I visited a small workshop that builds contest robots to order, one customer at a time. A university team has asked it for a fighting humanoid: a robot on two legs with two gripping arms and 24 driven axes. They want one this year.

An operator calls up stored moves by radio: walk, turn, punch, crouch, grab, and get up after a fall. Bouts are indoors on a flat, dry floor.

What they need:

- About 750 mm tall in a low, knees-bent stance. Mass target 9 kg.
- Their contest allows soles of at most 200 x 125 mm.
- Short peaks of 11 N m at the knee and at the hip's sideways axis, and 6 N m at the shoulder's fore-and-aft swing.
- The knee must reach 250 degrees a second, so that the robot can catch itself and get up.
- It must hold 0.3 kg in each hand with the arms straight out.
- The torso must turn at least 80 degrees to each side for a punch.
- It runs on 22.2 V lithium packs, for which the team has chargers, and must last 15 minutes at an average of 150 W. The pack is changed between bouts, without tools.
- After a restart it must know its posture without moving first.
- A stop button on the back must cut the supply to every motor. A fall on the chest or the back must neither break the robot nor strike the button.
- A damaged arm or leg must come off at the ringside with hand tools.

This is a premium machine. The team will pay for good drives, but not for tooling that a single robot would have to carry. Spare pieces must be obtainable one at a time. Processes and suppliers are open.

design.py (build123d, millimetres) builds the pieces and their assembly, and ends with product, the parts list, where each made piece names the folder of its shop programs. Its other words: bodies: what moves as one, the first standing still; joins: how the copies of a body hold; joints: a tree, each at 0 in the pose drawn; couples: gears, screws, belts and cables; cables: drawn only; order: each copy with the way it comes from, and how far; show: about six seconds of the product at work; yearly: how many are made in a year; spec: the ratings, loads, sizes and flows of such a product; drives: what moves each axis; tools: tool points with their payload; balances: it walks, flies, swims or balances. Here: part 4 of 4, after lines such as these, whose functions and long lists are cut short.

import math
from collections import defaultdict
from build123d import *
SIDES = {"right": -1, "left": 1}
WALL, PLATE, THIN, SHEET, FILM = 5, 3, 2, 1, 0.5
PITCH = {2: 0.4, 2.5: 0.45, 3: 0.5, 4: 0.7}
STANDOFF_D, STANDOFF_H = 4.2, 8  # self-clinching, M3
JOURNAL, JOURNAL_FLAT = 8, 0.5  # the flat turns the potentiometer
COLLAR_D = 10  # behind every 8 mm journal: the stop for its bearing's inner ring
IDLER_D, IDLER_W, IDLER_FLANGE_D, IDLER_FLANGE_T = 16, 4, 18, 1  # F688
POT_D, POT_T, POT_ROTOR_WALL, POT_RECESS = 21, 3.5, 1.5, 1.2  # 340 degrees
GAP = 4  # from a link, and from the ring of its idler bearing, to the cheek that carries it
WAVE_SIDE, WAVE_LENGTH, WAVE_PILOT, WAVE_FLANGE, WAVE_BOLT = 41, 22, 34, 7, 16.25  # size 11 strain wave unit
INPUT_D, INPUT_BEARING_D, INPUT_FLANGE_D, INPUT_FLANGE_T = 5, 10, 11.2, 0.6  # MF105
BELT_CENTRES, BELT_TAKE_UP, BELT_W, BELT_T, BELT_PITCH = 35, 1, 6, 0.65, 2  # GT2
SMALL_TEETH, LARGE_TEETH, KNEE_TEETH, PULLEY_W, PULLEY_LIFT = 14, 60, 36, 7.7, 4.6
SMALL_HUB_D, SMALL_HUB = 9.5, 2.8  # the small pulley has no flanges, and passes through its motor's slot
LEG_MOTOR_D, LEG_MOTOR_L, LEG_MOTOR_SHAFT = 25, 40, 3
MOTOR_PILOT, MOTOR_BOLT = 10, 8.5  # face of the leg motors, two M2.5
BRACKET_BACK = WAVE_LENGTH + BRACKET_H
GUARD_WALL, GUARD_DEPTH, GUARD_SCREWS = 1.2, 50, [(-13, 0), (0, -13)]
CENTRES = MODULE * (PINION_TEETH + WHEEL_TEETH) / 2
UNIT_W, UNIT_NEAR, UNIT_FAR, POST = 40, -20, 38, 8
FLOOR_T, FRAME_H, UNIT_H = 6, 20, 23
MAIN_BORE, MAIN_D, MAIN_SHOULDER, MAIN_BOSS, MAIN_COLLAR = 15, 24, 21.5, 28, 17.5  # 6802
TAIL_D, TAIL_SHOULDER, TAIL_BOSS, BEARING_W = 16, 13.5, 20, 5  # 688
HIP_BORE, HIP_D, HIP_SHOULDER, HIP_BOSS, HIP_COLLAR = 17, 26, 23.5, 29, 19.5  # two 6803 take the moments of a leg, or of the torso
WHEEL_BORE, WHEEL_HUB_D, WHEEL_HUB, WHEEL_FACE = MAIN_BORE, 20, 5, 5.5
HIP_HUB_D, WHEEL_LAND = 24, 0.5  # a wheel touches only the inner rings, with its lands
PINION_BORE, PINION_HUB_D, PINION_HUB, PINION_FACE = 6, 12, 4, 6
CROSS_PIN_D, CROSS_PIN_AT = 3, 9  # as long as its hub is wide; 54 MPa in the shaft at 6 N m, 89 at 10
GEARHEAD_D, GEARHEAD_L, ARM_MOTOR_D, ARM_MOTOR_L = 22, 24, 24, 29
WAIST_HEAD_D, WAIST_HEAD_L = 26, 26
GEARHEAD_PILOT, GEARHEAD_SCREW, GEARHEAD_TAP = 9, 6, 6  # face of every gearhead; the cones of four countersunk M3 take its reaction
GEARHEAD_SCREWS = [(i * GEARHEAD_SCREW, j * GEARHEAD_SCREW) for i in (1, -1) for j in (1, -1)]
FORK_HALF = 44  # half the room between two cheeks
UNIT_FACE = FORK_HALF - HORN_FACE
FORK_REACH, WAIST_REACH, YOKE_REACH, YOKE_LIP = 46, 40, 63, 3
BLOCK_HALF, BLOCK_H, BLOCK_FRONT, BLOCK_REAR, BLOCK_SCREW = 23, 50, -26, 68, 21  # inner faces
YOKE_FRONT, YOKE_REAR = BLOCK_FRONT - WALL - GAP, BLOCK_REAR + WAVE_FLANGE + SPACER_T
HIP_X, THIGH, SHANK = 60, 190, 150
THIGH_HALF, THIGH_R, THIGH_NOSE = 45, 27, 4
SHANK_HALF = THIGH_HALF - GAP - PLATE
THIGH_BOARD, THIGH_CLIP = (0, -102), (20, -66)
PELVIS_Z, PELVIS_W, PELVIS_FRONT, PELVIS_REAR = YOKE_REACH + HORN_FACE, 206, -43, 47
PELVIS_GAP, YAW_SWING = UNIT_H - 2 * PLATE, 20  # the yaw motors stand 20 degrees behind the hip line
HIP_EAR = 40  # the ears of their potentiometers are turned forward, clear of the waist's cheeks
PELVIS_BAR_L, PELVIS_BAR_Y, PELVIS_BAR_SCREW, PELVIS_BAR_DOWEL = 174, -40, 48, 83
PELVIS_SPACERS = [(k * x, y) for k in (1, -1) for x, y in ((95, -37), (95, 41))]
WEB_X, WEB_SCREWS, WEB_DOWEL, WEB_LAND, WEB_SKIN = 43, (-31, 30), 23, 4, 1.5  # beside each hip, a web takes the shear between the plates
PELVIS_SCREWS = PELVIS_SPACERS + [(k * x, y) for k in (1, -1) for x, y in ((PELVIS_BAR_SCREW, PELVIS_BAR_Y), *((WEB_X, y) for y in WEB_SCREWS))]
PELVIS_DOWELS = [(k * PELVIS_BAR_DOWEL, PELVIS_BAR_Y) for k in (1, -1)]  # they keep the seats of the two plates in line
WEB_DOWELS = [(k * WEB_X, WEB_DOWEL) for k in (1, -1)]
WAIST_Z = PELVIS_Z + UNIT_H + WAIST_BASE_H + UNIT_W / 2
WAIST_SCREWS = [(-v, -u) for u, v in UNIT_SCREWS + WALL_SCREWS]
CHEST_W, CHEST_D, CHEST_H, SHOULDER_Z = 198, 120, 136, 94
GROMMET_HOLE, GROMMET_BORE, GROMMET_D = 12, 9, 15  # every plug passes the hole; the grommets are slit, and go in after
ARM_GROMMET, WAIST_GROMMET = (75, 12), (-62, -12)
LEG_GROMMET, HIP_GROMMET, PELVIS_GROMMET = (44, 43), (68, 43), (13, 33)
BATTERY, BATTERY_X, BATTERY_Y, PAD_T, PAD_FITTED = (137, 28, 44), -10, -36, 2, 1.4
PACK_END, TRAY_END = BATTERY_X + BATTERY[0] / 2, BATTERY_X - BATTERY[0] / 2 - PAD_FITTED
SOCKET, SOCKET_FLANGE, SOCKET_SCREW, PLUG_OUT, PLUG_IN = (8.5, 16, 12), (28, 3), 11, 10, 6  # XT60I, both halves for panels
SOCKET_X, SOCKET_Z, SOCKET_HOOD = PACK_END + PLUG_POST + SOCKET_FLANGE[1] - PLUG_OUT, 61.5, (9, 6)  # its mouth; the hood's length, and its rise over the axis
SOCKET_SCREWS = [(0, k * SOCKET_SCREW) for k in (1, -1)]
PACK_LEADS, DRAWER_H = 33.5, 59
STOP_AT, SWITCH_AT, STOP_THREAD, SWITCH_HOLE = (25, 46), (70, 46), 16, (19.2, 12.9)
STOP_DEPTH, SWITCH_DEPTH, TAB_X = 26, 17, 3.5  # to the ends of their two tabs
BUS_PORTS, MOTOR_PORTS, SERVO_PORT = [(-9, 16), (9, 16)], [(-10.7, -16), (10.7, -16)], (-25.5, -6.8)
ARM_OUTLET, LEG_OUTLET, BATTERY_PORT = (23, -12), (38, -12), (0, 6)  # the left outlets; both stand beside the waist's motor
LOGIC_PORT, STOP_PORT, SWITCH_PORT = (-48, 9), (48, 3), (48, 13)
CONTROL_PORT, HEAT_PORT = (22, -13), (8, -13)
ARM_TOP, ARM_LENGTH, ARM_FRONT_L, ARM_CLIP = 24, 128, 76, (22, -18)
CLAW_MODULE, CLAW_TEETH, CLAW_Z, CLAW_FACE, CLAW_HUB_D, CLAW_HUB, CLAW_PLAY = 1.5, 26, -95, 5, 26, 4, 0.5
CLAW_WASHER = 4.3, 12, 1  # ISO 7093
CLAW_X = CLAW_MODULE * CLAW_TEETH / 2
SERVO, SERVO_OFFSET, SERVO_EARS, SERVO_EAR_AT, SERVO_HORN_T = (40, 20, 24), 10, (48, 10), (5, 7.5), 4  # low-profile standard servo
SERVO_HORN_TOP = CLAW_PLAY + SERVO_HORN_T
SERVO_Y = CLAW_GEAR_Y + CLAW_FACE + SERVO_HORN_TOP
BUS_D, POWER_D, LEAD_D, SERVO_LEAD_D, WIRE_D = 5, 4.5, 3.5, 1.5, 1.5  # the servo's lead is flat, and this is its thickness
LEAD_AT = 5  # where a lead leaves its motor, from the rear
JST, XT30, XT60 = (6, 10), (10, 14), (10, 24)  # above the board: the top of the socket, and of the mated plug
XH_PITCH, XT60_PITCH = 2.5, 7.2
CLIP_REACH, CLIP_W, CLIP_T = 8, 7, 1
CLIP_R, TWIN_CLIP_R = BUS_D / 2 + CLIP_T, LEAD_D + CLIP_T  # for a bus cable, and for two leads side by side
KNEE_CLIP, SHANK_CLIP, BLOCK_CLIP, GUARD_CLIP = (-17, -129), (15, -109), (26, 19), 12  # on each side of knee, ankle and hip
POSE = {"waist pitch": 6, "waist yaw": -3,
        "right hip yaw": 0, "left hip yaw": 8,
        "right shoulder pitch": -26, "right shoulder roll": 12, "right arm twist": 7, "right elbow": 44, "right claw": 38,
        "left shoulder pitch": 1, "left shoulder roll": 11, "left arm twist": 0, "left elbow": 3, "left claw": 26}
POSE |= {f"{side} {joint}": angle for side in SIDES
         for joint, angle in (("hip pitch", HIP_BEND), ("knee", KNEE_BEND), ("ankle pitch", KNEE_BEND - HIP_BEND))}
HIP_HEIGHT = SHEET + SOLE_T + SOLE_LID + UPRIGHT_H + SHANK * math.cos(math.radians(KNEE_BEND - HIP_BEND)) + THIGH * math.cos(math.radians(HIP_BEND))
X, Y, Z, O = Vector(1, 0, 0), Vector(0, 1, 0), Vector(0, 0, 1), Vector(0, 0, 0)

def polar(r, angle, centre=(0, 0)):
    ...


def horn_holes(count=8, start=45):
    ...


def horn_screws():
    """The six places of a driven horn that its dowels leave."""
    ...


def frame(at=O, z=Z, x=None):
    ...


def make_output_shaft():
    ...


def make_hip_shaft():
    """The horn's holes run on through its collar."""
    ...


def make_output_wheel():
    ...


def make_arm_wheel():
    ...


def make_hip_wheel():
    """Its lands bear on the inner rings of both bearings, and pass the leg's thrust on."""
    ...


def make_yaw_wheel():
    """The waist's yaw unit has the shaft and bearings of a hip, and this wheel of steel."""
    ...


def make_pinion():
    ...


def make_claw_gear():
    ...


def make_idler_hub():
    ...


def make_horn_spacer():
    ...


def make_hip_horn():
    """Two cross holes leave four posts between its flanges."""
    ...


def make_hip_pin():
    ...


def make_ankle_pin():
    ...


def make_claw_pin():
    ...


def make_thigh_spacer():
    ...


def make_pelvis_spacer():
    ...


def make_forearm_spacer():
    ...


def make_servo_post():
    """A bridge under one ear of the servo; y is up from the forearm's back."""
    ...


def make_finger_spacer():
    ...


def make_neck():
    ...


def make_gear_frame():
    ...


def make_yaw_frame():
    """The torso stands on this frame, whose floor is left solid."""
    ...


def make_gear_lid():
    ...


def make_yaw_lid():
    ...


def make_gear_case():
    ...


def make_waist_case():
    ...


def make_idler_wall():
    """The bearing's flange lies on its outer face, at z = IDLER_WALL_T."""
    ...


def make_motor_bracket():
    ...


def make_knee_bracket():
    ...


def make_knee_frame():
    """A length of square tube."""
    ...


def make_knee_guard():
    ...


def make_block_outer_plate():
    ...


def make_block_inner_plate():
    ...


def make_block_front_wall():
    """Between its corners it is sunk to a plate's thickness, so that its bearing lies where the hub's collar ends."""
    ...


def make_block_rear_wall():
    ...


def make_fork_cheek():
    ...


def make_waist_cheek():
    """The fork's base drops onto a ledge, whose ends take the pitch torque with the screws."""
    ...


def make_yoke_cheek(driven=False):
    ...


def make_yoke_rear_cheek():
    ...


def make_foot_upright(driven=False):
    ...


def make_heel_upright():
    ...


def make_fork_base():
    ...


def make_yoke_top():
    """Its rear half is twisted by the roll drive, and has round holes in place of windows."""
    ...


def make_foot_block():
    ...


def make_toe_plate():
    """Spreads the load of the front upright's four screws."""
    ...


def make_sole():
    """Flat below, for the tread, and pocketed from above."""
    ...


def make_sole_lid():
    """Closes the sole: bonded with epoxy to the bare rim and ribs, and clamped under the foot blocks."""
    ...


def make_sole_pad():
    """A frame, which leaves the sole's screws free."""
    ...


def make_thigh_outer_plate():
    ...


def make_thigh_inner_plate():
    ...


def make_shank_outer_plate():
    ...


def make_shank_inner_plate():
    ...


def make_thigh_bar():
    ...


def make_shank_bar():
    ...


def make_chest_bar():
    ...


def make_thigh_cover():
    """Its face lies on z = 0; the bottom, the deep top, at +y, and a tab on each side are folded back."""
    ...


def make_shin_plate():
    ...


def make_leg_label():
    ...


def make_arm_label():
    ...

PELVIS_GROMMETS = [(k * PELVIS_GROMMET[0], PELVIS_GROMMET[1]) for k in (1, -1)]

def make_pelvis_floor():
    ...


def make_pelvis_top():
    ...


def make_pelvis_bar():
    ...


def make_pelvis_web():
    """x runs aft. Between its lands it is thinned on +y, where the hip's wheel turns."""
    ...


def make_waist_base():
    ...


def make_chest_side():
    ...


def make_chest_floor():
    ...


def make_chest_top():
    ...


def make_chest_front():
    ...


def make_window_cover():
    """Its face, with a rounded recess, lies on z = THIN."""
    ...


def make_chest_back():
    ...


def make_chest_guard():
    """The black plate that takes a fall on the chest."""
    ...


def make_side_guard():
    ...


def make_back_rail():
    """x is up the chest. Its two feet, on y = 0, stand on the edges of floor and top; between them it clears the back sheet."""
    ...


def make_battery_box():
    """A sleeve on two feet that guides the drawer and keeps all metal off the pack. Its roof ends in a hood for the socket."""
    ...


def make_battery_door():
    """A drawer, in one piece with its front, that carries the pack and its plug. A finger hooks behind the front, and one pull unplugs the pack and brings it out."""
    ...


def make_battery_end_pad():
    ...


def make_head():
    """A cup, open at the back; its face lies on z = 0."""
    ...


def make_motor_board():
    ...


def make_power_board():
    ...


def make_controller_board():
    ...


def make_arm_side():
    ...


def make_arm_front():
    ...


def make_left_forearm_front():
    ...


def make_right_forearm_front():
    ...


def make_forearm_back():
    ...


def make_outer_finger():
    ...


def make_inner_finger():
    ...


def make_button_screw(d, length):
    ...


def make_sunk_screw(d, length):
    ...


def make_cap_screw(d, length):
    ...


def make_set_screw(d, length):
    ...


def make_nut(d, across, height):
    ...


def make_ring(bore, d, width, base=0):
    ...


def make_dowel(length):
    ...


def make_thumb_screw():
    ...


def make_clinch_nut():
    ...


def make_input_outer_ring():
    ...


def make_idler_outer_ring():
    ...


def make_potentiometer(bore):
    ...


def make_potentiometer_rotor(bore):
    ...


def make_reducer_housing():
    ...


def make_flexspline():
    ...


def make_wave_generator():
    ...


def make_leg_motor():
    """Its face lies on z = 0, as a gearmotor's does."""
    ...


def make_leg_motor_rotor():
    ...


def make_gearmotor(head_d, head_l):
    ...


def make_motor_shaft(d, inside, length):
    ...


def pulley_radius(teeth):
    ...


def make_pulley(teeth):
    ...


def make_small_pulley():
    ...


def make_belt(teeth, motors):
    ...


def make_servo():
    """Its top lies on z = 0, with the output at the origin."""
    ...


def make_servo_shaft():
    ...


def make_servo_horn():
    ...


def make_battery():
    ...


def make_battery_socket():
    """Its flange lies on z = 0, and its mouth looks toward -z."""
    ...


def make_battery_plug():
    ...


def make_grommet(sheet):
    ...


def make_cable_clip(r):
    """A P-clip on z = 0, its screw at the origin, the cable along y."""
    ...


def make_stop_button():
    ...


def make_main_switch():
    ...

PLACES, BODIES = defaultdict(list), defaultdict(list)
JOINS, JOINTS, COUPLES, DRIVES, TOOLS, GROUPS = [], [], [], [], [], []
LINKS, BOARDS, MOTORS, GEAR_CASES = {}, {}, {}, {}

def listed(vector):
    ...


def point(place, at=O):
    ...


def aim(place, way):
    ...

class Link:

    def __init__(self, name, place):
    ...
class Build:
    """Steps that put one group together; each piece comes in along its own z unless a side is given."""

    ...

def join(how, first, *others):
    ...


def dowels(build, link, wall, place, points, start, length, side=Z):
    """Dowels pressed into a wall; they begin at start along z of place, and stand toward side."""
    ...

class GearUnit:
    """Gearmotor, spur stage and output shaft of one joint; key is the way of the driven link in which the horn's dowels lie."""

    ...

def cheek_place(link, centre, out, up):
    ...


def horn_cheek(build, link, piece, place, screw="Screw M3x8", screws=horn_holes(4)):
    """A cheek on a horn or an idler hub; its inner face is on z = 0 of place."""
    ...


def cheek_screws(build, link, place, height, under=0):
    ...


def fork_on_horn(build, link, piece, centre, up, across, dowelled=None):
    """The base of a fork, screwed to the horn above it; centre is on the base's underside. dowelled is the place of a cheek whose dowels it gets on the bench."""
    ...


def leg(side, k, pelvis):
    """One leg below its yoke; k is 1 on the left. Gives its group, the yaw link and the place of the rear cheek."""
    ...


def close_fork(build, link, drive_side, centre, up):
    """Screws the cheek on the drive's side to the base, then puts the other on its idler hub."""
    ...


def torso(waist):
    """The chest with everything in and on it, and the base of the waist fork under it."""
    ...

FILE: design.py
def robot():
    """Builds the pelvis, hangs the legs under it, sets the torso on the waist and fits the arms."""
    pelvis = Link("pelvis", Pos(0, 0, HIP_HEIGHT))
    build, top, base = Build("robot"), Build("pelvis top"), pelvis.at(Z * PELVIS_Z)
    floor = build.put(pelvis, "Pelvis floor", base)
    legs = {(side, k): leg(side, k, pelvis) for side, k in SIDES.items()}
    yaws = [GearUnit(yoke, pelvis, pelvis.at(X * k * HIP_X + Z * PELVIS_Z, -Z, Vector(*polar(1, 90 - k * (90 - YAW_SWING)))), X) for (_, k), (_, yoke, _) in legs.items()]
    for (side, k), at in zip(SIDES.items(), WEB_DOWELS[::-1]):
        web = Build(f"{side} pelvis web")
        dowels(web, pelvis, web.put(pelvis, "Pelvis web", base * frame((k * WEB_X, 0, UNIT_H / 2), -Z * k, Y)), base, [at], (UNIT_H - 22) / 2, 22)
        build.take(web, Z, 40)
    for unit in yaws:
        unit.output(build, floor)
    bar = Build("pelvis bar")
    dowels(bar, pelvis, bar.put(pelvis, "Pelvis bar", base * Pos(0, PELVIS_BAR_Y, PLATE)), base, PELVIS_DOWELS, (UNIT_H - 22) / 2, 22)
    build.take(bar, Z, 40)
    build.many(pelvis, "Pelvis spacer", base, PELVIS_SPACERS, PLATE)
    build.many(pelvis, "Screw M3x8", base, PELVIS_SCREWS, 0, -Z)

    waist = pelvis.axis_to("", "waist pitch", Z * WAIST_Z, X)
    unit = GearUnit(waist, pelvis, pelvis.at(Z * WAIST_Z - X * UNIT_FACE, -X, -Y), Y)
    drive, wall = unit.framed(), unit.idler_wall()
    cheeks = [cheek_place(waist, way * FORK_HALF, way, Z) for way in (-X, X)]
    horn_cheek(drive, waist, "Waist cheek", cheeks[0])
    horn_cheek(wall, waist, "Waist cheek", cheeks[1], "Screw M3x6")
    lid = top.put(pelvis, "Pelvis top", base * Pos(0, 0, FRAME_H))
    join("snap", lid, *top.many(pelvis, "Floor grommet", base, PELVIS_GROMMETS, FRAME_H))
    top.put(pelvis, "Waist base", base * Pos(0, 0, UNIT_H))
    top.take(drive, Z, 60)
    top.take(wall, X, 80)
    top.many(pelvis, "Screw M3x16", base, WAIST_SCREWS, FRAME_H, -Z)
    for unit in yaws:
        unit.motor(top, lid)
    build.take(top, Z, 40)
    build.many(pelvis, "Screw M3x8", base, PELVIS_SCREWS, UNIT_H, travel=90)
    for unit, k in zip(yaws, SIDES.values()):
        unit.case(build, k * HIP_EAR)

    for limb, yoke, rear in legs.values():
        fork_on_horn(build, yoke, "Yoke top", Z * (YOKE_REACH - WALL), Z, Y, rear)
        build.take(limb, aim(rear, Z), 160)
        cheek_screws(build, yoke, rear, YOKE_REACH - WALL / 2)
        front = cheek_place(yoke, Y * YOKE_FRONT, -Y, Z)
        horn_cheek(build, yoke, "Yoke cheek", front, "Screw M3x6", horn_holes())
        cheek_screws(build, yoke, front, YOKE_REACH - WALL / 2)

    chest, arms = torso(waist)
    build.take(chest, aim(waist.place, Z), 60)
    for place in cheeks:
        cheek_screws(build, waist, place, WAIST_REACH - WALL / 2)
    for out, limb, shoulder in arms:
        build.take(limb, aim(shoulder.place, out), 250)
        close_fork(build, shoulder, -Y, O, -out)
    return GROUPS + build.steps


ORDER = robot()


# ================================================================ cables
BLACK, RED, YELLOW = "black rubber", "#c0281e plastic", "#d9a514 plastic"
CHEST = "waist yaw"
BESIDE = (GROMMET_BORE - BUS_D - LEAD_D) / 4  # the arm's bus and its roll lead share a grommet
ARM_EXITS = [(ARM_GROMMET[0], ARM_GROMMET[1] + y, CHEST_H - THIN / 2, Z) for y in (-LEAD_D / 2 - BESIDE, BUS_D / 2 + 2 * BESIDE)]
POT_RIM, HIP_TAIL = POT_D / 2, PLATE - BRACKET_BACK + LEG_MOTOR_L - LEAD_AT
KNEE_POT = POT_T / 2 - SHANK_HALF
SERVO_INLET, SERVO_ARCH_AT = ((CLAW_X, SERVO_Y + SERVO[2] - LEAD_AT, CLAW_Z + SERVO_OFFSET - out, Z) for out in (SERVO[0] / 2, (SERVO_EARS[0] + WALL) / 2))

# Where the two leads of a cross block lie in their clips on thigh, shank and block: the pitch motor's first
IN_THIGH = [(THIGH_HALF - TWIN_CLIP_R, THIGH_CLIP[0] + CLIP_REACH + k * LEAD_D / 2, THIGH_CLIP[1], Z) for k in (-1, 1)]
IN_SHANK = [(SHANK_HALF - TWIN_CLIP_R, SHANK_CLIP[0] + CLIP_REACH + k * LEAD_D / 2, SHANK_CLIP[1], -Z) for k in (-1, 1)]
IN_HIP, IN_ANKLE = ([(BLOCK_HALF + PLATE + TWIN_CLIP_R, BLOCK_CLIP[0] + CLIP_REACH + k * LEAD_D / 2, up * BLOCK_CLIP[1], Z * up) for k in (-1, 1)] for up in (1, -1))
SOCKET_END, PLUG_END, LEAD_TURN = SOCKET_X - SOCKET[2], SOCKET_X + PLUG_OUT, (SOCKET_Z - PACK_LEADS) / 2

# The points that each cable passes, in the axes of its links on the left; a fourth value is its heading in a grommet, clip or terminal.
# The shoulder's loop leans aft: it has 226 mm from grommet to clip, of which the arm takes 195 when it is raised overhead
# The waist's loop leans forward, and is drawn in round the right cheek when the chest turns to the right
# The arm twist's lead arches behind the upper arm, and loops with the bus outside the fork's cheek, clear of the forearm's heel
# Four ties, which aren't drawn, hold that lead to the bus from the foot of the upper arm into the forearm
WAYS = {
    "battery plus": {CHEST: [(26, -31, 71), (15, -21, 90), (7, -2, 100)]},
    "battery minus": {CHEST: [(22, -39, 71), (7, -26, 90), (-2, -4, 100)]},
    "thermistor": {CHEST: [(28, -36, 62), (6, -35, 70), (-14, -14, 92), (-34, 14, 92), (-50, 26, 73), (-60, 32, 62)]},
    "switch 1": {CHEST: [(50, 32, 100), (51, 33, 76), (59, 34, 55), (64, 37, 48)]},
    "switch 2": {CHEST: [(51, 32, 103), (54, 31, 77), (64, 34, 56), (71, 37, 48)]},
    "stop 1": {CHEST: [(47, 36, 96), (43, 32, 81), (38, 35, 61), (33, 27, 54), (24, 27, 48)]},
    "stop 2": {CHEST: [(48, 33, 94), (46, 34, 80), (41, 35, 61), (36, 27, 53), (30, 29, 47)]},
    "logic": {CHEST: [(-48, 30, 99), (-49, 27, 94), (-57, 27, 76), (-63, 26, 71), (-77, 32, 59)]},
    "waist bus": {CHEST: [(23, 25, 78, -Y - Z), (23, 20, 66, -Z), (23, 20, 56, -Z), (26, 17, 45), (34, 9, 40, X - Y), (42, 1, 35)]},
    "shoulder bus": {CHEST: [(63, 2, 34), (61, 9, 39, 3 * Y + Z - X), (59, 17, 45), (58, 20, 55, Z), (58, 20, 69, Z), (58, 25, 81, Y + Z)]},
    "waist yaw": {CHEST: [(65, 30, 25), (52, 21, 38), (26, 1, 36), (17, -12, 51), (7, -7, 71), (5, 4, 74)]},
    "waist pitch": {CHEST: [(-68, 26, 31), (-73, 10, 36), (-69, -7, 26), (*WAIST_GROMMET, PLATE / 2, -Z)],
                    "pelvis": [(-74, -52, 121), (-64, -82, 105), (-32, -88, 96), (4, -77, 94), (28, -52, 97)]},
    "hip yaw": {CHEST: [(49, 25, 38), (71, 27, 44), (79, 40, 27), (*HIP_GROMMET, PLATE / 2, -Z)],
                "pelvis": [(56, 66, 109), (88, 64, 96), (94, 49, 128), (83, 32, 140)]},
    "leg bus": {CHEST: [(38, 25, 78, -Y - Z), (38, 20, 66, -Z), (41, 20, 46), (41, 39, 18), (*LEG_GROMMET, PLATE / 2, -Z)],
                "pelvis": [(60, 77, 125), (24, 99, 115), (4, 64, 124), (7, 44, 120), (*PELVIS_GROMMET, PELVIS_Z + UNIT_H - PLATE / 2, -Z), (6, 22, 64), (10, 9, 43)],
                "hip pitch": [(-35, 12, 25), (-31, 52, 9), (-41, 61, -14), (-44, 36, -47), (CLIP_R - THIGH_HALF, THIGH_CLIP[0] + CLIP_REACH, THIGH_CLIP[1], -Z), (-34, 26, -90), (5, 16, -95)]},

    "hip pitch": {"hip pitch": [(12, -10, -90), (11, 10, -88), (31, 24, -82), IN_THIGH[0], (41, 32, -52), (39, 57, -41)],
                  "hip roll": [(34, 68, -25), (34, 50, -9), (30, 33, 5), IN_HIP[0], (29, 28, 31), (27, 23, 34)]},
    "hip roll": {"hip pitch": [(16, -11, -110), (12, 11, -103), (30, 27, -87), IN_THIGH[1], (37, 37, -51), (35, 57, -43)],
                 "hip roll": [(40, 75, -27), (37, 54, -5), (32, 40, 8), IN_HIP[1], (34, 46, 38), (31, 61, 41)]},
    "knee bus": {"hip pitch": [(7, 15, -106), (-26, 1, -98), (CLIP_R - THIGH_HALF, KNEE_CLIP[0] + CLIP_REACH, KNEE_CLIP[1], -Z), (-33, -11, -159), (-21, -9, -182)],
                 "knee": [(SHANK_HALF - GUARD_DEPTH - CLIP_R, 0, -GUARD_CLIP, -Z), (-16, 5, -40), (0, 14, -57)]},
    "shank bus": {},
    "knee 1": {"knee": [(11, -15, -55), (-10, -1, -44), (-26, -2, -36)]},
    "knee 2": {"knee": [(10, -13, -78), (-7, -3, -69), (-19, 1, -45), (-23, 2, -41)]},
    "ankle pitch": {"knee": [(-8, -13, -80), (8, 1, -81), (25, 19, -93), IN_SHANK[0], (42, 35, -142)], "ankle pitch": [(29, 41, 6), IN_ANKLE[0], (30, 28, -31), (29, 24, -34)]},
    "ankle roll": {"knee": [(-8, -13, -60), (4, 0, -76), (24, 24, -91), IN_SHANK[1], (27, 40, -139)], "ankle pitch": [(36, 45, 3), IN_ANKLE[1], (33, 50, -41), (29, 64, -41)]},
    "shoulder pitch": {CHEST: [(87, 30, 82), (73, 23, 69), (51, 27, 58), (31, 19, 55)]},
    "shoulder roll": {CHEST: [(88, 29, 109), (79, 19, 121), ARM_EXITS[1], (76, 18, 149), (96, 41, 174), (140, 66, 178), (169, 51, 157)],
                      "shoulder roll": [(36, 25, 6), (32, 28, -19), (27, 36, -47), (11, 35, -51)]},
    "arm bus": {CHEST: [(61, 20, 110), (71, 11, 122), ARM_EXITS[0], (78, 13, 149), (100, 39, 171), (139, 66, 173), (166, 52, 153)],
                "shoulder roll": [(30, 21, 5), (UNIT_W / 2 + THIN + CLIP_R, ARM_CLIP[0] - CLIP_REACH, ARM_CLIP[1], -Z), (26, 26, -68), (15, 35, -102)],
                "arm twist": [(57, 34, -31)], "elbow": [(44, 7, -48), (36, -10, -57), (30, -15, -59), (25, -17, -60), (8, -12, -63)]},
    "arm twist": {"elbow": [(-26, -7, -59), (-14, -16, -51), (25, -7, -53), (42, 6, -43)], "arm twist": [(63, 34, -34)],
                  "shoulder roll": [(19, 42, -102), (17, 58, -75), (1, 45, -52), (0, 2, -58)]},
    "elbow": {"elbow": [(-29, -9, -78), (-29, -15, -63), (-32, -9, -43)]},
    "left claw": {"elbow": [(-17, -7, -52), (-10, -1, -83), (-2, 6, -114), (11, 8, -121), SERVO_ARCH_AT, SERVO_INLET]},
    "right claw": {"elbow": [(-15, -3, -102), (-9, 0, -108), (0, 4, -117), (14, 8, -120), SERVO_ARCH_AT, SERVO_INLET]},
    "gear unit pot": {"gear case": [(*polar(POT_RIM, 145), POT_T / 2, (*polar(1, 145), 0)), (-14, 13, 19), (-10, 13, 37), (8, 17, 42), (22, 17, 47)]},
    "waist pot": {"gear case": [(*polar(POT_RIM, 145), POT_T / 2, (*polar(1, 145), 0)), (-15, 14, 17), (-11, 16, 32), (10, 18, 44), (19, 19, 48)]},
    "hip pot": {"gear case": [(*polar(POT_RIM, 135), POT_T / 2, (*polar(1, 135), 0)), (-8, 19, 7), (-2, 20, 15), (12, 19, 40), (22, 17, 47)]},
    "pitch pot": {"cross block": [(-BLOCK_HALF - PLATE - POT_T / 2, 0, POT_RIM, Z), (-28, -6, 24), (-16, -15, 35), (3, -20, 37), (23, -19, 35),
                                  (BLOCK_HALF + HIP_TAIL, -LEG_MOTOR_D / 2, BELT_CENTRES, Y)]},
    "roll pot": {"cross block": [(0, YOKE_FRONT + GAP + PLATE + POT_T / 2, POT_RIM, Z), (-1, -18, 30), (-4, -8, 47), (-12, 23, 45), (-20, 55, 38), (-20, 65, 36),
                                 (-LEG_MOTOR_D / 2, BLOCK_REAR + HIP_TAIL, BELT_CENTRES, X)]},
    "knee pot": {"knee": [(KNEE_POT, *polar(POT_RIM, -45), Y - Z),
                          (SHANK_HALF - BRACKET_BACK - LEG_MOTOR_L + LEAD_AT, *polar(BELT_CENTRES - LEG_MOTOR_D / 2, -45), Y - Z)]},
}
CABLES = []


def station(link, place, at, flip=(1, 1, 1)):
    """A point of a way in the product's axes: its body, its place, and its heading if that is given."""
    turned = lambda v: Vector(*(a * b for a, b in zip(v, flip)))
    return link.name, point(place, turned(at[:3])), aim(place, turned(at[3])).normalized() if len(at) > 3 else None


def way(name, side=None):
    links = ((LINKS.get(f"{side} {link}") or LINKS[link], points) for link, points in WAYS[name].items())
    return [station(link, link.place, at, (SIDES.get(side, 1), 1, 1)) for link, points in links for at in points]


def socket(board, at, sense=1, plug=JST):
    """The way out of a socket on a board, through its plug; sense is -1 where a cable arrives."""
    return [station(*BOARDS[board], (*at, height, Z * sense)) for height in plug[::sense]]


def tail(motor, outward):
    """Where a lead enters its motor, on the side outward of the motor's link."""
    link, place, d = MOTORS[motor]
    outward = aim(link.place, outward.normalized())
    return link.name, place.position + outward * d / 2, -outward


def cable(d, finish, *stations):
    through = []
    for n, (body, at, heading) in enumerate(stations):
        if heading is None:  # along the arc through its neighbours
            heading = sum((step / step.length ** 2 for step in (at - stations[n - 1][1], stations[n + 1][1] - at)), O).normalized()
        through.append([body, listed(at), listed(heading)])
    CABLES.append({"d": d, "finish": finish, "through": through})


def wire_chest():
    """Supply, stop circuit, the waist's motors, and the potentiometer of every gear unit."""
    chest = LINKS[CHEST]
    inside = lambda *at: station(chest, chest.place, at)
    for name, k, d, finish, end in (("battery plus", 1, POWER_D, RED, None), ("battery minus", -1, POWER_D, BLACK, None),
                                    ("thermistor", 0, WIRE_D, BLACK, socket("controller", HEAT_PORT, -1))):
        y = BATTERY_Y + k * XT60_PITCH / 2
        turn = (inside(x, y, z) for x, z in (polar(LEAD_TURN, a, (PLUG_END, SOCKET_Z - LEAD_TURN)) for a in (-45, 0, 45)))
        cable(d, finish, inside(PACK_END, y, PACK_LEADS, X), inside(PLUG_END, y, PACK_LEADS, X), *turn, inside(PLUG_END, y, SOCKET_Z, -X))
        cable(d, finish, inside(SOCKET_END, y, SOCKET_Z, -X), *way(name), *(end or socket("power", (BATTERY_PORT[0] + k * XT60_PITCH / 2, BATTERY_PORT[1]), -1, XT60)))
    for name, port, (x, z), depth in (("switch", SWITCH_PORT, SWITCH_AT, SWITCH_DEPTH), ("stop", STOP_PORT, STOP_AT, STOP_DEPTH)):
        for n, k in ((1, -1), (2, 1)):
            cable(WIRE_D, RED, *socket("power", (port[0], port[1] + k * XH_PITCH / 2)), *way(f"{name} {n}"), inside(x + k * TAB_X, CHEST_D / 2 - depth, z, Y))
    cable(LEAD_D, BLACK, *socket("power", LOGIC_PORT), *way("logic"), *socket("controller", CONTROL_PORT, -1))
    cable(LEAD_D, BLACK, *socket("left waist", MOTOR_PORTS[0]), *way("waist yaw"), tail("waist yaw", X / 3 - Y))
    cable(LEAD_D, BLACK, *socket("right waist", MOTOR_PORTS[1]), *way("waist pitch"), tail("waist pitch", -Y - Z))
    for joint, (link, place, length) in GEAR_CASES.items():
        hand = -1 if joint in ("waist pitch", "right hip yaw", "right arm twist") else 1  # the side of the motor that the lead takes
        name = "hip pot" if joint.endswith("hip yaw") else "waist pot" if joint == "waist pitch" else "gear unit pot"
        stations = (station(link, place, at, (1, hand, 1)) for at in WAYS[name]["gear case"])
        cable(WIRE_D, YELLOW, *stations, station(link, place, (CENTRES, ARM_MOTOR_D / 2, length, -Y), (1, hand, 1)))


def wire_side(side, k):
    """The bus from board to board through one leg and one arm, and the leads from those boards."""
    bus, ports, out = BUS_PORTS[::k], MOTOR_PORTS[::k], X * k
    arm_outlet, leg_outlet = ((k * x, y) for x, y in (ARM_OUTLET, LEG_OUTLET))
    for name, start, first, end, last in (
            ("waist bus", "power", arm_outlet, "waist", bus[1]), ("shoulder bus", "waist", bus[0], "shoulder", bus[0]), ("arm bus", "shoulder", bus[1], "elbow", bus[0]),
            ("leg bus", "power", leg_outlet, "hip", bus[1]), ("knee bus", "hip", bus[0], "knee", bus[1]), ("shank bus", "knee", bus[0], "ankle", bus[1])):
        source = start if start == "power" else f"{side} {start}"
        cable(BUS_D, BLACK, *socket(source, first, 1, XT30), *way(name, side), *socket(f"{side} {end}", last, -1, XT30))
    front, rear = ("knee", "knee 2")[::k]
    for name, motor, board, port, outward in (
            ("hip yaw", "hip yaw", "waist", 1, Y), ("hip pitch", "hip pitch", "hip", 1, Y), ("hip roll", "hip roll", "hip", 0, out),
            ("knee 1", front, "knee", 1, 2 * Y - Z), ("knee 2", rear, "knee", 0, -2 * Y - Z),
            ("ankle pitch", "ankle pitch", "ankle", 1, Y), ("ankle roll", "ankle roll", "ankle", 0, out),
            ("shoulder pitch", "shoulder pitch", "shoulder", 0, Y - Z), ("shoulder roll", "shoulder roll", "shoulder", 1, -Z),
            ("arm twist", "arm twist", "elbow", 0, Y), ("elbow", "elbow", "elbow", 1, -Y - 2 * Z)):
        cable(LEAD_D, BLACK, *socket(f"{side} {board}", ports[port]), *way(name, side), tail(f"{side} {motor}", outward))
    cable(SERVO_LEAD_D, BLACK, *socket(f"{side} elbow", SERVO_PORT), *way(f"{side} claw", side))
    cable(WIRE_D, YELLOW, *way("knee pot", side))
    for block, up in ((LINKS[f"{side} hip roll"], 1), (LINKS[f"{side} ankle pitch"], -1)):
        for name in ("pitch pot", "roll pot"):
            cable(WIRE_D, YELLOW, *(station(block, block.place, at, (k, 1, up)) for at in WAYS[name]["cross block"]))


wire_chest()
for side, k in SIDES.items():
    wire_side(side, k)


# ================================================================ the product
def copies(name, piece):
    return [place * piece for place in PLACES[name]]


if __name__ == "__main__":
    assembly = Compound(children=[
        *copies("Pelvis floor", make_pelvis_floor()),  # Pelvis floor
        *copies("Pelvis top", make_pelvis_top()),  # Pelvis top
        *copies("Pelvis bar", make_pelvis_bar()),  # Pelvis bar
        *copies("Pelvis web", make_pelvis_web()),  # Pelvis web
        *copies("Pelvis spacer", make_pelvis_spacer()),  # Pelvis spacer
        *copies("Waist base", make_waist_base()),  # Waist base
        *copies("Waist cheek", make_waist_cheek()),  # Waist cheek
        *copies("Gear frame", make_gear_frame()),  # Gear frame
        *copies("Gear lid", make_gear_lid()),  # Gear lid
        *copies("Yaw frame", make_yaw_frame()),  # Yaw frame
        *copies("Yaw lid", make_yaw_lid()),  # Yaw lid
        *copies("Idler wall", make_idler_wall()),  # Idler wall
        *copies("Fork cheek", make_fork_cheek()),  # Fork cheek
        *copies("Yoke cheek", make_yoke_cheek()),  # Yoke cheek
        *copies("Yoke rear cheek", make_yoke_rear_cheek()),  # Yoke rear cheek
        *copies("Block outer plate", make_block_outer_plate()),  # Block outer plate
        *copies("Block inner plate", make_block_inner_plate()),  # Block inner plate
        *copies("Block front wall", make_block_front_wall()),  # Block front wall
        *copies("Block rear wall", make_block_rear_wall()),  # Block rear wall
        *copies("Motor bracket", make_motor_bracket()),  # Motor bracket
        *copies("Knee bracket", make_knee_bracket()),  # Knee bracket
        *copies("Knee frame", make_knee_frame()),  # Knee frame
        *copies("Horn spacer", make_horn_spacer()),  # Horn spacer
        *copies("Thigh outer plate", make_thigh_outer_plate()),  # Thigh outer plate
        *copies("Thigh inner plate", make_thigh_inner_plate()),  # Thigh inner plate
        *copies("Thigh bar", make_thigh_bar()),  # Thigh bar
        *copies("Thigh spacer", make_thigh_spacer()),  # Thigh spacer
        *copies("Shank outer plate", make_shank_outer_plate()),  # Shank outer plate
        *copies("Shank inner plate", make_shank_inner_plate()),  # Shank inner plate
        *copies("Shank bar", make_shank_bar()),  # Shank bar
        *copies("Shin plate", make_shin_plate()),  # Shin plate
        *copies("Foot upright", make_foot_upright()),  # Foot upright
        *copies("Heel upright", make_heel_upright()),  # Heel upright
        *copies("Foot block", make_foot_block()),  # Foot block
        *copies("Toe plate", make_toe_plate()),  # Toe plate
        *copies("Chest floor", make_chest_floor()),  # Chest floor
        *copies("Chest side", make_chest_side()),  # Chest side
        *copies("Chest top", make_chest_top()),  # Chest top
        *copies("Chest bar", make_chest_bar()),  # Chest bar
        *copies("Neck", make_neck()),  # Neck
        *copies("Head", make_head()),  # Head
        *copies("Arm side", make_arm_side()),  # Arm side
        *copies("Arm front", make_arm_front()),  # Arm front
        *copies("Left forearm front", make_left_forearm_front()),  # Left forearm front
        *copies("Right forearm front", make_right_forearm_front()),  # Right forearm front
        *copies("Forearm back", make_forearm_back()),  # Forearm back
        *copies("Forearm spacer", make_forearm_spacer()),  # Forearm spacer
        *copies("Servo post", make_servo_post()),  # Servo post
        *copies("Outer finger", make_outer_finger()),  # Outer finger
        *copies("Inner finger", make_inner_finger()),  # Inner finger
        *copies("Finger spacer", make_finger_spacer()),  # Finger spacer
        *copies("Output shaft", make_output_shaft()),  # Output shaft
        *copies("Output wheel", make_output_wheel()),  # Output wheel
        *copies("Arm wheel", make_arm_wheel()),  # Arm wheel
        *copies("Hip shaft", make_hip_shaft()),  # Hip shaft
        *copies("Hip wheel", make_hip_wheel()),  # Hip wheel
        *copies("Yaw wheel", make_yaw_wheel()),  # Yaw wheel
        *copies("Idler hub", make_idler_hub()),  # Idler hub
        *copies("Hip pin", make_hip_pin()),  # Hip pin
        *copies("Ankle pin", make_ankle_pin()),  # Ankle pin
        *copies("Hip horn", make_hip_horn()),  # Hip horn
        *copies("Fork base", make_fork_base()),  # Fork base
        *copies("Yoke top", make_yoke_top()),  # Yoke top
        *copies("Thigh cover", make_thigh_cover()),  # Thigh cover
        *copies("Chest front", make_chest_front()),  # Chest front
        *copies("Window cover", make_window_cover()),  # Window cover
        *copies("Chest back", make_chest_back()),  # Chest back
        *copies("Sole", make_sole()),  # Sole
        *copies("Sole lid", make_sole_lid()),  # Sole lid
        *copies("Pinion", make_pinion()),  # Pinion
        *copies("Claw pin", make_claw_pin()),  # Claw pin
        *copies("Chest guard", make_chest_guard()),  # Chest guard
        *copies("Side guard", make_side_guard()),  # Side guard
        *copies("Claw gear", make_claw_gear()),  # Claw gear
        *copies("Gear case", make_gear_case()),  # Gear case
        *copies("Waist case", make_waist_case()),  # Waist case
        *copies("Back rail", make_back_rail()),  # Back rail
        *copies("Battery box", make_battery_box()),  # Battery box
        *copies("Battery door", make_battery_door()),  # Battery door
        *copies("Knee guard", make_knee_guard()),  # Knee guard
        *copies("Leg label", make_leg_label()),  # Leg label
        *copies("Arm label", make_arm_label()),  # Arm label
        *copies("Sole pad", make_sole_pad()),  # Sole pad
        *copies("Battery end pad", make_battery_end_pad()),  # Battery end pad
        *copies("Motor board", make_motor_board()),  # Motor board
        *copies("Power board", make_power_board()),  # Power board
        *copies("Controller board", make_controller_board()),  # Controller board
        *copies("Reducer housing", make_reducer_housing()),  # Reducer housing
        *copies("Flexspline", make_flexspline()),  # Flexspline
        *copies("Wave generator", make_wave_generator()),  # Wave generator
        *copies("Leg motor", make_leg_motor()),  # Leg motor
        *copies("Leg motor rotor", make_leg_motor_rotor()),  # Leg motor rotor
        *copies("Gearmotor", make_gearmotor(GEARHEAD_D, GEARHEAD_L)),  # Gearmotor
        *copies("Gearmotor shaft", make_motor_shaft(PINION_BORE, 9.9, 16.5)),  # Gearmotor shaft
        *copies("Shoulder gearmotor", make_gearmotor(GEARHEAD_D, GEARHEAD_L)),  # Shoulder gearmotor
        *copies("Shoulder gearmotor shaft", make_motor_shaft(PINION_BORE, 9.9, 16.5)),  # Shoulder gearmotor shaft
        *copies("Waist gearmotor", make_gearmotor(WAIST_HEAD_D, WAIST_HEAD_L)),  # Waist gearmotor
        *copies("Waist gearmotor shaft", make_motor_shaft(PINION_BORE, 9.9, 16.5)),  # Waist gearmotor shaft
        *copies("Large pulley", make_pulley(LARGE_TEETH)),  # Large pulley
        *copies("Knee pulley", make_pulley(KNEE_TEETH)),  # Knee pulley
        *copies("Small pulley", make_small_pulley()),  # Small pulley
        *copies("Belt", make_belt(LARGE_TEETH, 1)),  # Belt
        *copies("Knee belt", make_belt(KNEE_TEETH, 2)),  # Knee belt
        *copies("Main bearing outer ring", make_ring(18.3, MAIN_D, BEARING_W)),  # Main bearing outer ring
        *copies("Main bearing inner ring", make_ring(MAIN_BORE, 17.9, BEARING_W)),  # Main bearing inner ring
        *copies("Hip bearing outer ring", make_ring(20.3, HIP_D, BEARING_W)),  # Hip bearing outer ring
        *copies("Hip bearing inner ring", make_ring(HIP_BORE, 19.9, BEARING_W)),  # Hip bearing inner ring
        *copies("Tail bearing outer ring", make_ring(11, TAIL_D, BEARING_W)),  # Tail bearing outer ring
        *copies("Tail bearing inner ring", make_ring(JOURNAL, 10.6, BEARING_W)),  # Tail bearing inner ring
        *copies("Input bearing outer ring", make_input_outer_ring()),  # Input bearing outer ring
        *copies("Input bearing inner ring", make_ring(INPUT_D, 7, PLATE, INPUT_FLANGE_T - PLATE)),  # Input bearing inner ring
        *copies("Idler outer ring", make_idler_outer_ring()),  # Idler outer ring
        *copies("Idler inner ring", make_ring(JOURNAL, 10.6, IDLER_W, IDLER_FLANGE_T - IDLER_W)),  # Idler inner ring
        *copies("Potentiometer", make_potentiometer(JOURNAL)),  # Potentiometer
        *copies("Potentiometer rotor", make_potentiometer_rotor(JOURNAL)),  # Potentiometer rotor
        *copies("Pitch potentiometer", make_potentiometer(COLLAR_D)),  # Pitch potentiometer
        *copies("Pitch potentiometer rotor", make_potentiometer_rotor(COLLAR_D)),  # Pitch potentiometer rotor
        *copies("Claw servo", make_servo()),  # Claw servo
        *copies("Servo shaft", make_servo_shaft()),  # Servo shaft
        *copies("Servo horn", make_servo_horn()),  # Servo horn
        *copies("Battery", make_battery()),  # Battery
        *copies("Battery socket", make_battery_socket()),  # Battery socket
        *copies("Battery plug", make_battery_plug()),  # Battery plug
        *copies("Thumb screw", make_thumb_screw()),  # Thumb screw
        *copies("Clinch nut", make_clinch_nut()),  # Clinch nut
        *copies("Main switch", make_main_switch()),  # Main switch
        *copies("Stop button", make_stop_button()),  # Stop button
        *copies("Stop nut", make_nut(STOP_THREAD, 19, 3)),  # Stop nut
        *copies("Nut M2", make_nut(2, 4, 1.6)),  # Nut M2
        *copies("Nut M3", make_nut(3, 5.5, 2.4)),  # Nut M3
        *copies("Claw washer", make_ring(*CLAW_WASHER)),  # Claw washer
        *copies("Floor grommet", make_grommet(PLATE)),  # Floor grommet
        *copies("Top grommet", make_grommet(THIN)),  # Top grommet
        *copies("Cable clip", make_cable_clip(CLIP_R)),  # Cable clip
        *copies("Lead clip", make_cable_clip(TWIN_CLIP_R)),  # Lead clip
        *copies("Standoff", make_ring(3, STANDOFF_D, STANDOFF_H)),  # Standoff
        *copies("Spring pin", make_ring(1.8, CROSS_PIN_D, WHEEL_HUB_D)),  # Spring pin
        *copies("Hip spring pin", make_ring(1.8, CROSS_PIN_D, HIP_HUB_D)),  # Hip spring pin
        *copies("Dowel 3x8", make_dowel(8)),  # Dowel 3x8
        *copies("Dowel 3x16", make_dowel(16)),  # Dowel 3x16
        *copies("Dowel 3x22", make_dowel(22)),  # Dowel 3x22
        *copies("Cap screw M3x35", make_cap_screw(3, 35)),  # Cap screw M3x35
        *copies("Screw M2x4", make_button_screw(2, 4)),  # Screw M2x4
        *copies("Screw M2x5", make_button_screw(2, 5)),  # Screw M2x5
        *copies("Screw M2.5x5", make_button_screw(2.5, 5)),  # Screw M2.5x5
        *copies("Screw M2.5x6", make_button_screw(2.5, 6)),  # Screw M2.5x6
        *copies("Screw M3x5", make_button_screw(3, 5)),  # Screw M3x5
        *copies("Screw M3x6", make_button_screw(3, 6)),  # Screw M3x6
        *copies("Screw M3x8", make_button_screw(3, 8)),  # Screw M3x8
        *copies("Screw M3x10", make_button_screw(3, 10)),  # Screw M3x10
        *copies("Screw M3x14", make_button_screw(3, 14)),  # Screw M3x14
        *copies("Screw M3x16", make_button_screw(3, 16)),  # Screw M3x16
        *copies("Screw M3x20", make_button_screw(3, 20)),  # Screw M3x20
        *copies("Screw M3x25", make_button_screw(3, 25)),  # Screw M3x25
        *copies("Screw M4x8", make_button_screw(4, 8)),  # Screw M4x8
        *copies("Set screw M2x3", make_set_screw(2, 3)),  # Set screw M2x3
        *copies("Set screw M2.5x3", make_set_screw(2.5, 3)),  # Set screw M2.5x3
        *copies("Set screw M3x6", make_set_screw(3, 6)),  # Set screw M3x6
        *copies("Sunk screw M2.5x8", make_sunk_screw(2.5, 8)),  # Sunk screw M2.5x8
        *copies("Sunk screw M3x8", make_sunk_screw(3, 8)),  # Sunk screw M3x8
        *copies("Sunk screw M3x10", make_sunk_screw(3, 10)),  # Sunk screw M3x10
        *copies("Sunk screw M3x12", make_sunk_screw(3, 12)),  # Sunk screw M3x12
    ])

ALU, HARD_ALU, ALU_SHEET, BRIGHT = "aluminium 6061-T6", "aluminium 7075-T6", "aluminium 5052-H32", "aluminium"
STANDARDS = {"Screw": "ISO7380", "Sunk screw": "ISO10642", "Cap screw": "ISO4762", "Set screw": "ISO4026", "Dowel": "ISO2338"}
REDUCER = "strain wave reducer size 11, 100:1, with output bearing and input shaft"
LEG_MOTOR = "brushed DC motor 25 mm, 24 V 35 W, 14000 rpm, with 256-line encoder"
GEARMOTOR = "geared DC motor 24 mm, 24 V 10 W, 8000 rpm, 75:1, with encoder"
SHOULDER_MOTOR = "geared DC motor 24 mm, 24 V 15 W, 12000 rpm, 190:1 high-torque head for 3.5 N m, with encoder"
WAIST_MOTOR = "geared DC motor 24 mm, 24 V 15 W, 12000 rpm, 440:1 high-torque head of 26 mm for 6 N m, with encoder"
SERVO_NAME = "low-profile serial servo 24 V, 3 N m at stall, metal gears, with absolute position read-out and a settable current limit"
POT_NAME = "hollow-shaft potentiometer 10 kohm, 21 x 3.5, 8 mm bore with flat, with a fixing ear"
PITCH_POT_NAME = "hollow-shaft potentiometer 10 kohm, 21 x 3.5, 10 mm bore with flat, with a fixing ear"
INPUT_BEARING = "flanged ball bearing MF105, 5 x 10 x 3"


def made(material, finish, *names):
    return {name: {"folder": name.lower().replace(" ", "_"), "material": material, "finish": finish} for name in names}


def bought(name, material, finish, grams, *threads):
    return {"bought": name, "material": material, "finish": finish, "grams": grams} | ({"threads": [t for group in threads for t in group]} if threads else {})


def tapped(d, points, start, end):
    return [{"male": False, "d": d, "pitch": PITCH[d], "from": [*p, start], "to": [*p, end]} for p in points]


def set_screw_hole(d, outside, bore, z=PULLEY_W / 2):
    return [{"male": False, "d": d, "pitch": PITCH[d], "from": [outside, 0, z], "to": [bore / 2, 0, z]}]


def move(seconds, angles):
    return {"move": {joint: angle - POSE.get(joint, 0) for joint, angle in angles.items()}, "seconds": seconds}


def limb(side, joints, *angles):
    return {f"{side} {joint}": angle for joint, angle in zip(joints, angles)}


def both(joints, *angles):
    return limb("right", joints, *angles) | limb("left", joints, *angles)


def weight_on(side):
    """Both legs lean, and bring the centre of mass over one sole."""
    return GUARD | {f"{leg} {joint} roll": way * k * SIDES[side] * LEAN for leg, k in SIDES.items() for joint, way in (("hip", -1), ("ankle", 1))}


def step_and_jab(lifted, stance):
    return weight_on(stance) | {"waist yaw": 35 * SIDES[stance]} | limb(lifted, LEG, 20, LEAN, 65, 115, 50, -LEAN) | limb(lifted, ARM, 85, 10, 30, 10, 30)


ARM, LEG = ("shoulder pitch", "shoulder roll", "arm twist", "elbow", "claw"), ("hip yaw", "hip roll", "hip pitch", "knee", "ankle pitch", "ankle roll")
REST = {drive["joint"]: POSE.get(drive["joint"], 0) for drive in DRIVES}
GUARD, LEAN = {"waist pitch": 0, "waist yaw": 0} | both(ARM, 25, 18, 0, 95, 35) | both(LEG, 0, 0, 25, 55, 30, 0), 12  # the hips stand over the ankles
SHOW = [move(0.8, GUARD),
        *(step for lifted, stance in (("left", "right"), ("right", "left"))
          for step in (move(0.7, weight_on(stance)), move(0.7, step_and_jab(lifted, stance)), move(0.6, weight_on(stance)))),
        move(0.8, GUARD | {"waist pitch": -10} | both(ARM, 25, 55, 50, 85, 70)), move(0.9, REST)]
MOTOR_THREADS, GEARHEAD_THREADS = tapped(2.5, [(0, MOTOR_BOLT), (0, -MOTOR_BOLT)], 0, -4), tapped(3, GEARHEAD_SCREWS, 0, -GEARHEAD_TAP)

product = {
    "name": "MYRO-II contest humanoid, aluminium frame, 24 axes",
    "yearly": 1,
    "pieces": {
        **made(ALU, BRIGHT, "Pelvis floor", "Pelvis top", "Pelvis bar", "Pelvis spacer", "Waist base", "Waist cheek", "Gear frame", "Gear lid", "Idler wall",
               "Fork cheek", "Yoke cheek", "Block outer plate", "Block inner plate", "Block front wall", "Block rear wall", "Motor bracket", "Knee bracket",
               "Knee frame", "Horn spacer", "Thigh outer plate", "Thigh inner plate", "Thigh bar", "Thigh spacer", "Shank outer plate", "Shank inner plate",
               "Shank bar", "Shin plate", "Foot upright", "Foot block", "Chest floor", "Chest side", "Chest top", "Chest bar", "Neck", "Head", "Arm side",
               "Arm front", "Left forearm front", "Right forearm front", "Forearm back", "Forearm spacer", "Servo post", "Outer finger",
               "Finger spacer", "Yoke rear cheek", "Heel upright", "Window cover", "Pelvis web", "Yaw frame", "Yaw lid"),
        **made(HARD_ALU, BRIGHT, "Output shaft", "Hip shaft", "Idler hub", "Hip pin", "Ankle pin", "Hip horn", "Fork base", "Yoke top", "Inner finger"),
        **made(HARD_ALU, "anodised aluminium", "Arm wheel", "Hip wheel"),
        **made(ALU_SHEET, BRIGHT, "Thigh cover", "Chest front", "Chest back", "Toe plate"),
        **made(ALU, "#26262a paint", "Sole"),
        **made(ALU_SHEET, "#26262a paint", "Sole lid"),
        **made("case-hardening steel 16MnCr5", "blackened steel", "Pinion", "Output wheel", "Yaw wheel"),
        **made("stainless steel 303", "stainless steel", "Claw pin"),
        **made("acetal (POM)", "#2c2c31 plastic", "Chest guard", "Side guard", "Claw gear"),
        **made("PA12", "black plastic", "Gear case", "Waist case", "Knee guard", "Back rail", "Battery box", "Battery door"),
        **made("PET", "#ecefb4 plastic", "Leg label", "Arm label"),
        **made("rubber NR", "black rubber", "Sole pad"),
        **made("foam", "black foam", "Battery end pad"),
        **made("FR4", "black", "Motor board"),
        **made("FR4", "white", "Power board"),
        **made("FR4", "green", "Controller board"),
        "Reducer housing": bought(REDUCER, "aluminium", "aluminium", 75),
        "Flexspline": bought(REDUCER, "steel", "steel", 50, tapped(3, horn_screws(), WAVE_FLANGE, WAVE_FLANGE - 9)),
        "Wave generator": bought(REDUCER, "steel", "steel", 25),
        "Leg motor": bought(LEG_MOTOR, "steel", "stainless steel", 72, MOTOR_THREADS),
        "Leg motor rotor": bought(LEG_MOTOR, "steel", "steel", 22),
        "Gearmotor": bought(GEARMOTOR, "steel", "stainless steel", 84, GEARHEAD_THREADS),
        "Gearmotor shaft": bought(GEARMOTOR, "steel", "steel", 5.5),
        "Shoulder gearmotor": bought(SHOULDER_MOTOR, "steel", "stainless steel", 92, GEARHEAD_THREADS),
        "Shoulder gearmotor shaft": bought(SHOULDER_MOTOR, "steel", "steel", 5.5),
        "Waist gearmotor": bought(WAIST_MOTOR, "steel", "stainless steel", 120, GEARHEAD_THREADS),
        "Waist gearmotor shaft": bought(WAIST_MOTOR, "steel", "steel", 5.5),

        "Large pulley": bought("timing pulley GT2, 60 teeth, 5 mm bore, moulded on an aluminium hub", "PC", "black plastic", 12, set_screw_hole(3, pulley_radius(LARGE_TEETH), INPUT_D)),
        "Knee pulley": bought("timing pulley GT2, 36 teeth, 5 mm bore", "aluminium", "aluminium", 8, set_screw_hole(3, pulley_radius(KNEE_TEETH), INPUT_D)),
        "Small pulley": bought("timing pulley GT2, 14 teeth, 3 mm bore, without flanges", "aluminium", "aluminium", 1.3,
                               set_screw_hole(2, SMALL_HUB_D / 2, LEG_MOTOR_SHAFT, -SMALL_HUB / 2)),
        "Belt": bought("timing belt GT2, 150 x 6", "rubber", "black rubber", 1.2),
        "Knee belt": bought("timing belt GT2, 160 x 6", "rubber", "black rubber", 1.3),
        "Hip bearing outer ring": {"bought": "BEARING 6803", "grams": 5.3},
        "Hip bearing inner ring": {"bought": "BEARING 6803", "grams": 2.7},
        "Main bearing outer ring": {"bought": "BEARING 6802", "grams": 4.9},
        "Main bearing inner ring": {"bought": "BEARING 6802", "grams": 2.5},
        "Tail bearing outer ring": {"bought": "BEARING 688", "grams": 2.7},
        "Tail bearing inner ring": {"bought": "BEARING 688", "grams": 1.3},
        "Input bearing outer ring": bought(INPUT_BEARING, "steel", "steel", 0.7),
        "Input bearing inner ring": bought(INPUT_BEARING, "steel", "steel", 0.3),
        "Idler outer ring": bought("flanged ball bearing F688, 8 x 16 x 4", "steel", "steel", 2.5),
        "Idler inner ring": bought("flanged ball bearing F688, 8 x 16 x 4", "steel", "steel", 1.1),
        "Potentiometer": bought(POT_NAME, "PA6-GF30", "#20407a plastic", 1.5),
        "Potentiometer rotor": bought(POT_NAME, "acetal (POM)", "white plastic", 0.2),
        "Pitch potentiometer": bought(PITCH_POT_NAME, "PA6-GF30", "#20407a plastic", 1.5),
        "Pitch potentiometer rotor": bought(PITCH_POT_NAME, "acetal (POM)", "white plastic", 0.2),
        "Claw servo": bought(SERVO_NAME, "aluminium", "black paint", 56),
        "Servo shaft": bought(SERVO_NAME, "steel", "steel", 2.5, tapped(3, [(0, 0)], SERVO_HORN_T, SERVO_HORN_T - 7)),
        "Servo horn": bought("round aluminium horn, 25-tooth spline, four M3", "aluminium", "aluminium", 5, tapped(3, horn_holes(4, 0), SERVO_HORN_TOP, CLAW_PLAY)),
        "Battery": bought("lithium polymer battery 22.2 V 2.2 Ah 25 C, with protection circuit, thermistor and balance lead", "PVC", "#b3261e plastic", 330),
        "Battery socket": bought("panel socket XT60I, 60 A, with signal pin", "PA6", "#e0b010 plastic", 5, tapped(2.5, SOCKET_SCREWS, 0, SOCKET_FLANGE[1])),
        "Battery plug": bought("panel plug XT60I, 60 A, with signal pin", "PA6", "#e0b010 plastic", 4.5,
                               tapped(2.5, SOCKET_SCREWS, SOCKET_FLANGE[1] - PLUG_OUT, -PLUG_OUT)),
        "Thumb screw": bought("knurled thumb screw DIN 653, M3 x 6", "stainless steel", "stainless steel", 2.5,
                              [{"male": True, "d": 3, "pitch": PITCH[3], "from": [0, 0, 0], "to": [0, 0, -6]}]),
        "Clinch nut": {"bought": "CLINCH M3"},
        "Main switch": {"bought": "SWITCH rocker", "finish": "black plastic", "grams": 4.5},
        "Stop button": bought("emergency stop button 16 mm, normally closed, 24 V 3 A", "PA6", "#c81e14 plastic", 12,
                              [{"male": True, "d": STOP_THREAD, "pitch": 1, "from": [0, 0, 0], "to": [0, 0, -8]}]),
        "Stop nut": bought("panel nut M16 x 1", "PA6", "black plastic", 1, [{"male": False, "d": STOP_THREAD, "pitch": 1, "from": [0, 0, 0], "to": [0, 0, 3]}]),
        "Floor grommet": bought("slit cable grommet 9 x 12 x 3", "rubber", "black rubber", 0.7),
        "Top grommet": bought("slit cable grommet 9 x 12 x 2", "rubber", "black rubber", 0.5),
        "Cable clip": bought("P-clip for 5 mm cable", "PA6", "white plastic", 0.3),
        "Lead clip": bought("P-clip for 7 mm cable", "PA6", "white plastic", 0.4),
        "Standoff": {"bought": "STANDOFF M3x8"},
        "Spring pin": bought("spring pin ISO 8752, 3 x 20", "spring steel", "blackened steel", 0.7),
        "Hip spring pin": bought("spring pin ISO 8752, 3 x 24", "spring steel", "blackened steel", 0.8),
        "Claw washer": bought("large washer ISO 7093, M4", "stainless steel", "stainless steel", 0.8),
        **{name: {"bought": f"{STANDARDS[name.rpartition(' ')[0]]} {name.split()[-1]}", "finish": "stainless steel"}
           for name in PLACES if name.rpartition(" ")[0] in STANDARDS},
        "Screw M2x4": {"bought": "ISO7045 M2x4"},
        "Screw M2x5": {"bought": "ISO7045 M2x5"},
        "Nut M2": {"bought": "ISO4032 M2", "finish": "stainless steel"},
        "Nut M3": {"bought": "ISO4032 M3", "finish": "stainless steel"},
    },
    "bodies": dict(BODIES),
    "joins": JOINS,
    "joints": JOINTS,
    "couples": COUPLES,
    "drives": DRIVES,
    "tools": TOOLS,
    # Drive rail, 22.2 V, 46 A with every motor at its limit: the pack (55 A), the XT60I that its drawer plugs in, 12 AWG leads and an XT60 on the power board.
    #   There each side has a 25 A fuse and a 30 A relay (23 A at most); both coils run through the main switch and the stop button.
    #   With the relays open, what the motors give back goes through a diode from each side to a brake chopper: from 27.5 V it switches in 1.5 ohm
    #   (18 A; a 7 W wirewound resistor, for some 20 J when the robot sinks). Behind it stands an SMBJ26A on each side (28.9 V, 42 V at the most).
    #   The motor boards' converters take 42 V, their bridges 48 V and all capacitors on the rail 50 V; each motor board measures the rail.
    #   Four bus cables leave it (2 x 1.5 mm2 on an XT30, 15 A, and an RS-485 pair on a JST PH), and run from board to board:
    #   each leg's, fused at 15 A: hip, knee and ankle boards, 4 x 2.4 + 2 x 2 = 13.6 A;
    #   each arm's, fused at 10 A: waist, shoulder and elbow boards, 3 x 1.4 + 3 x 1.3 and 1.3 for the claw = 9.4 A.
    # Logic rail, 22.2 V, 1 A, behind the main switch: the logic cable to the controller, which makes 3.3 V, 0.5 A for itself, its gyro and its radio,
    #   and reads the pack's voltage and, by a cable of its own from the XT60I, its thermistor. The pack is charged outside, over its balance lead.
    # 3.3 V, 0.5 A, made on each motor board: its processor, which counts both encoders in its timers, the encoders and two potentiometers.
    # Each motor has a DRV8251A bridge, which measures its current and chops it at a set limit: hip and ankle 2.4 A, each knee motor 2 A (11 N m at the
    #   reducer), hip yaw, arm twist and elbow 1.4 A, shoulders and waist yaw 1.3 A, waist pitch 1.05 A. There are no brakes and no fans.
    #   Its lead has a JST PHD (3 A) at each end and seven cores: two of AWG 22 for the motor, and AWG 28 for 3.3 V, ground, encoder A and B, and the wiper.
    #   The potentiometer's yellow lead (three cores) plugs into a short branch at the motor's rear, and is drawn to the motor's side
    #   waist boards: hip yaw, and waist pitch (right) or waist yaw (left); hip boards: hip pitch and roll; knee boards: the knee's two motors;
    #   ankle boards: ankle pitch and roll; shoulder boards: shoulder pitch and roll; elbow boards: arm twist, elbow, and the claw's servo (22.2 V, 2 A fuse; it reports its position over its signal core)
    "cables": CABLES,
    "balances": True,
    "order": ORDER,
    "show": SHOW,
    "spec": {"grams": 9000, "size": [None, None, 750], "volts": 22.2, "watts": 150, "run_hours": 0.25,
             "loads": [{"joint": "left knee", "newton_metres": 11}, {"joint": "left hip roll", "newton_metres": 11},
                       {"joint": "left shoulder pitch", "newton_metres": 6}]},
}
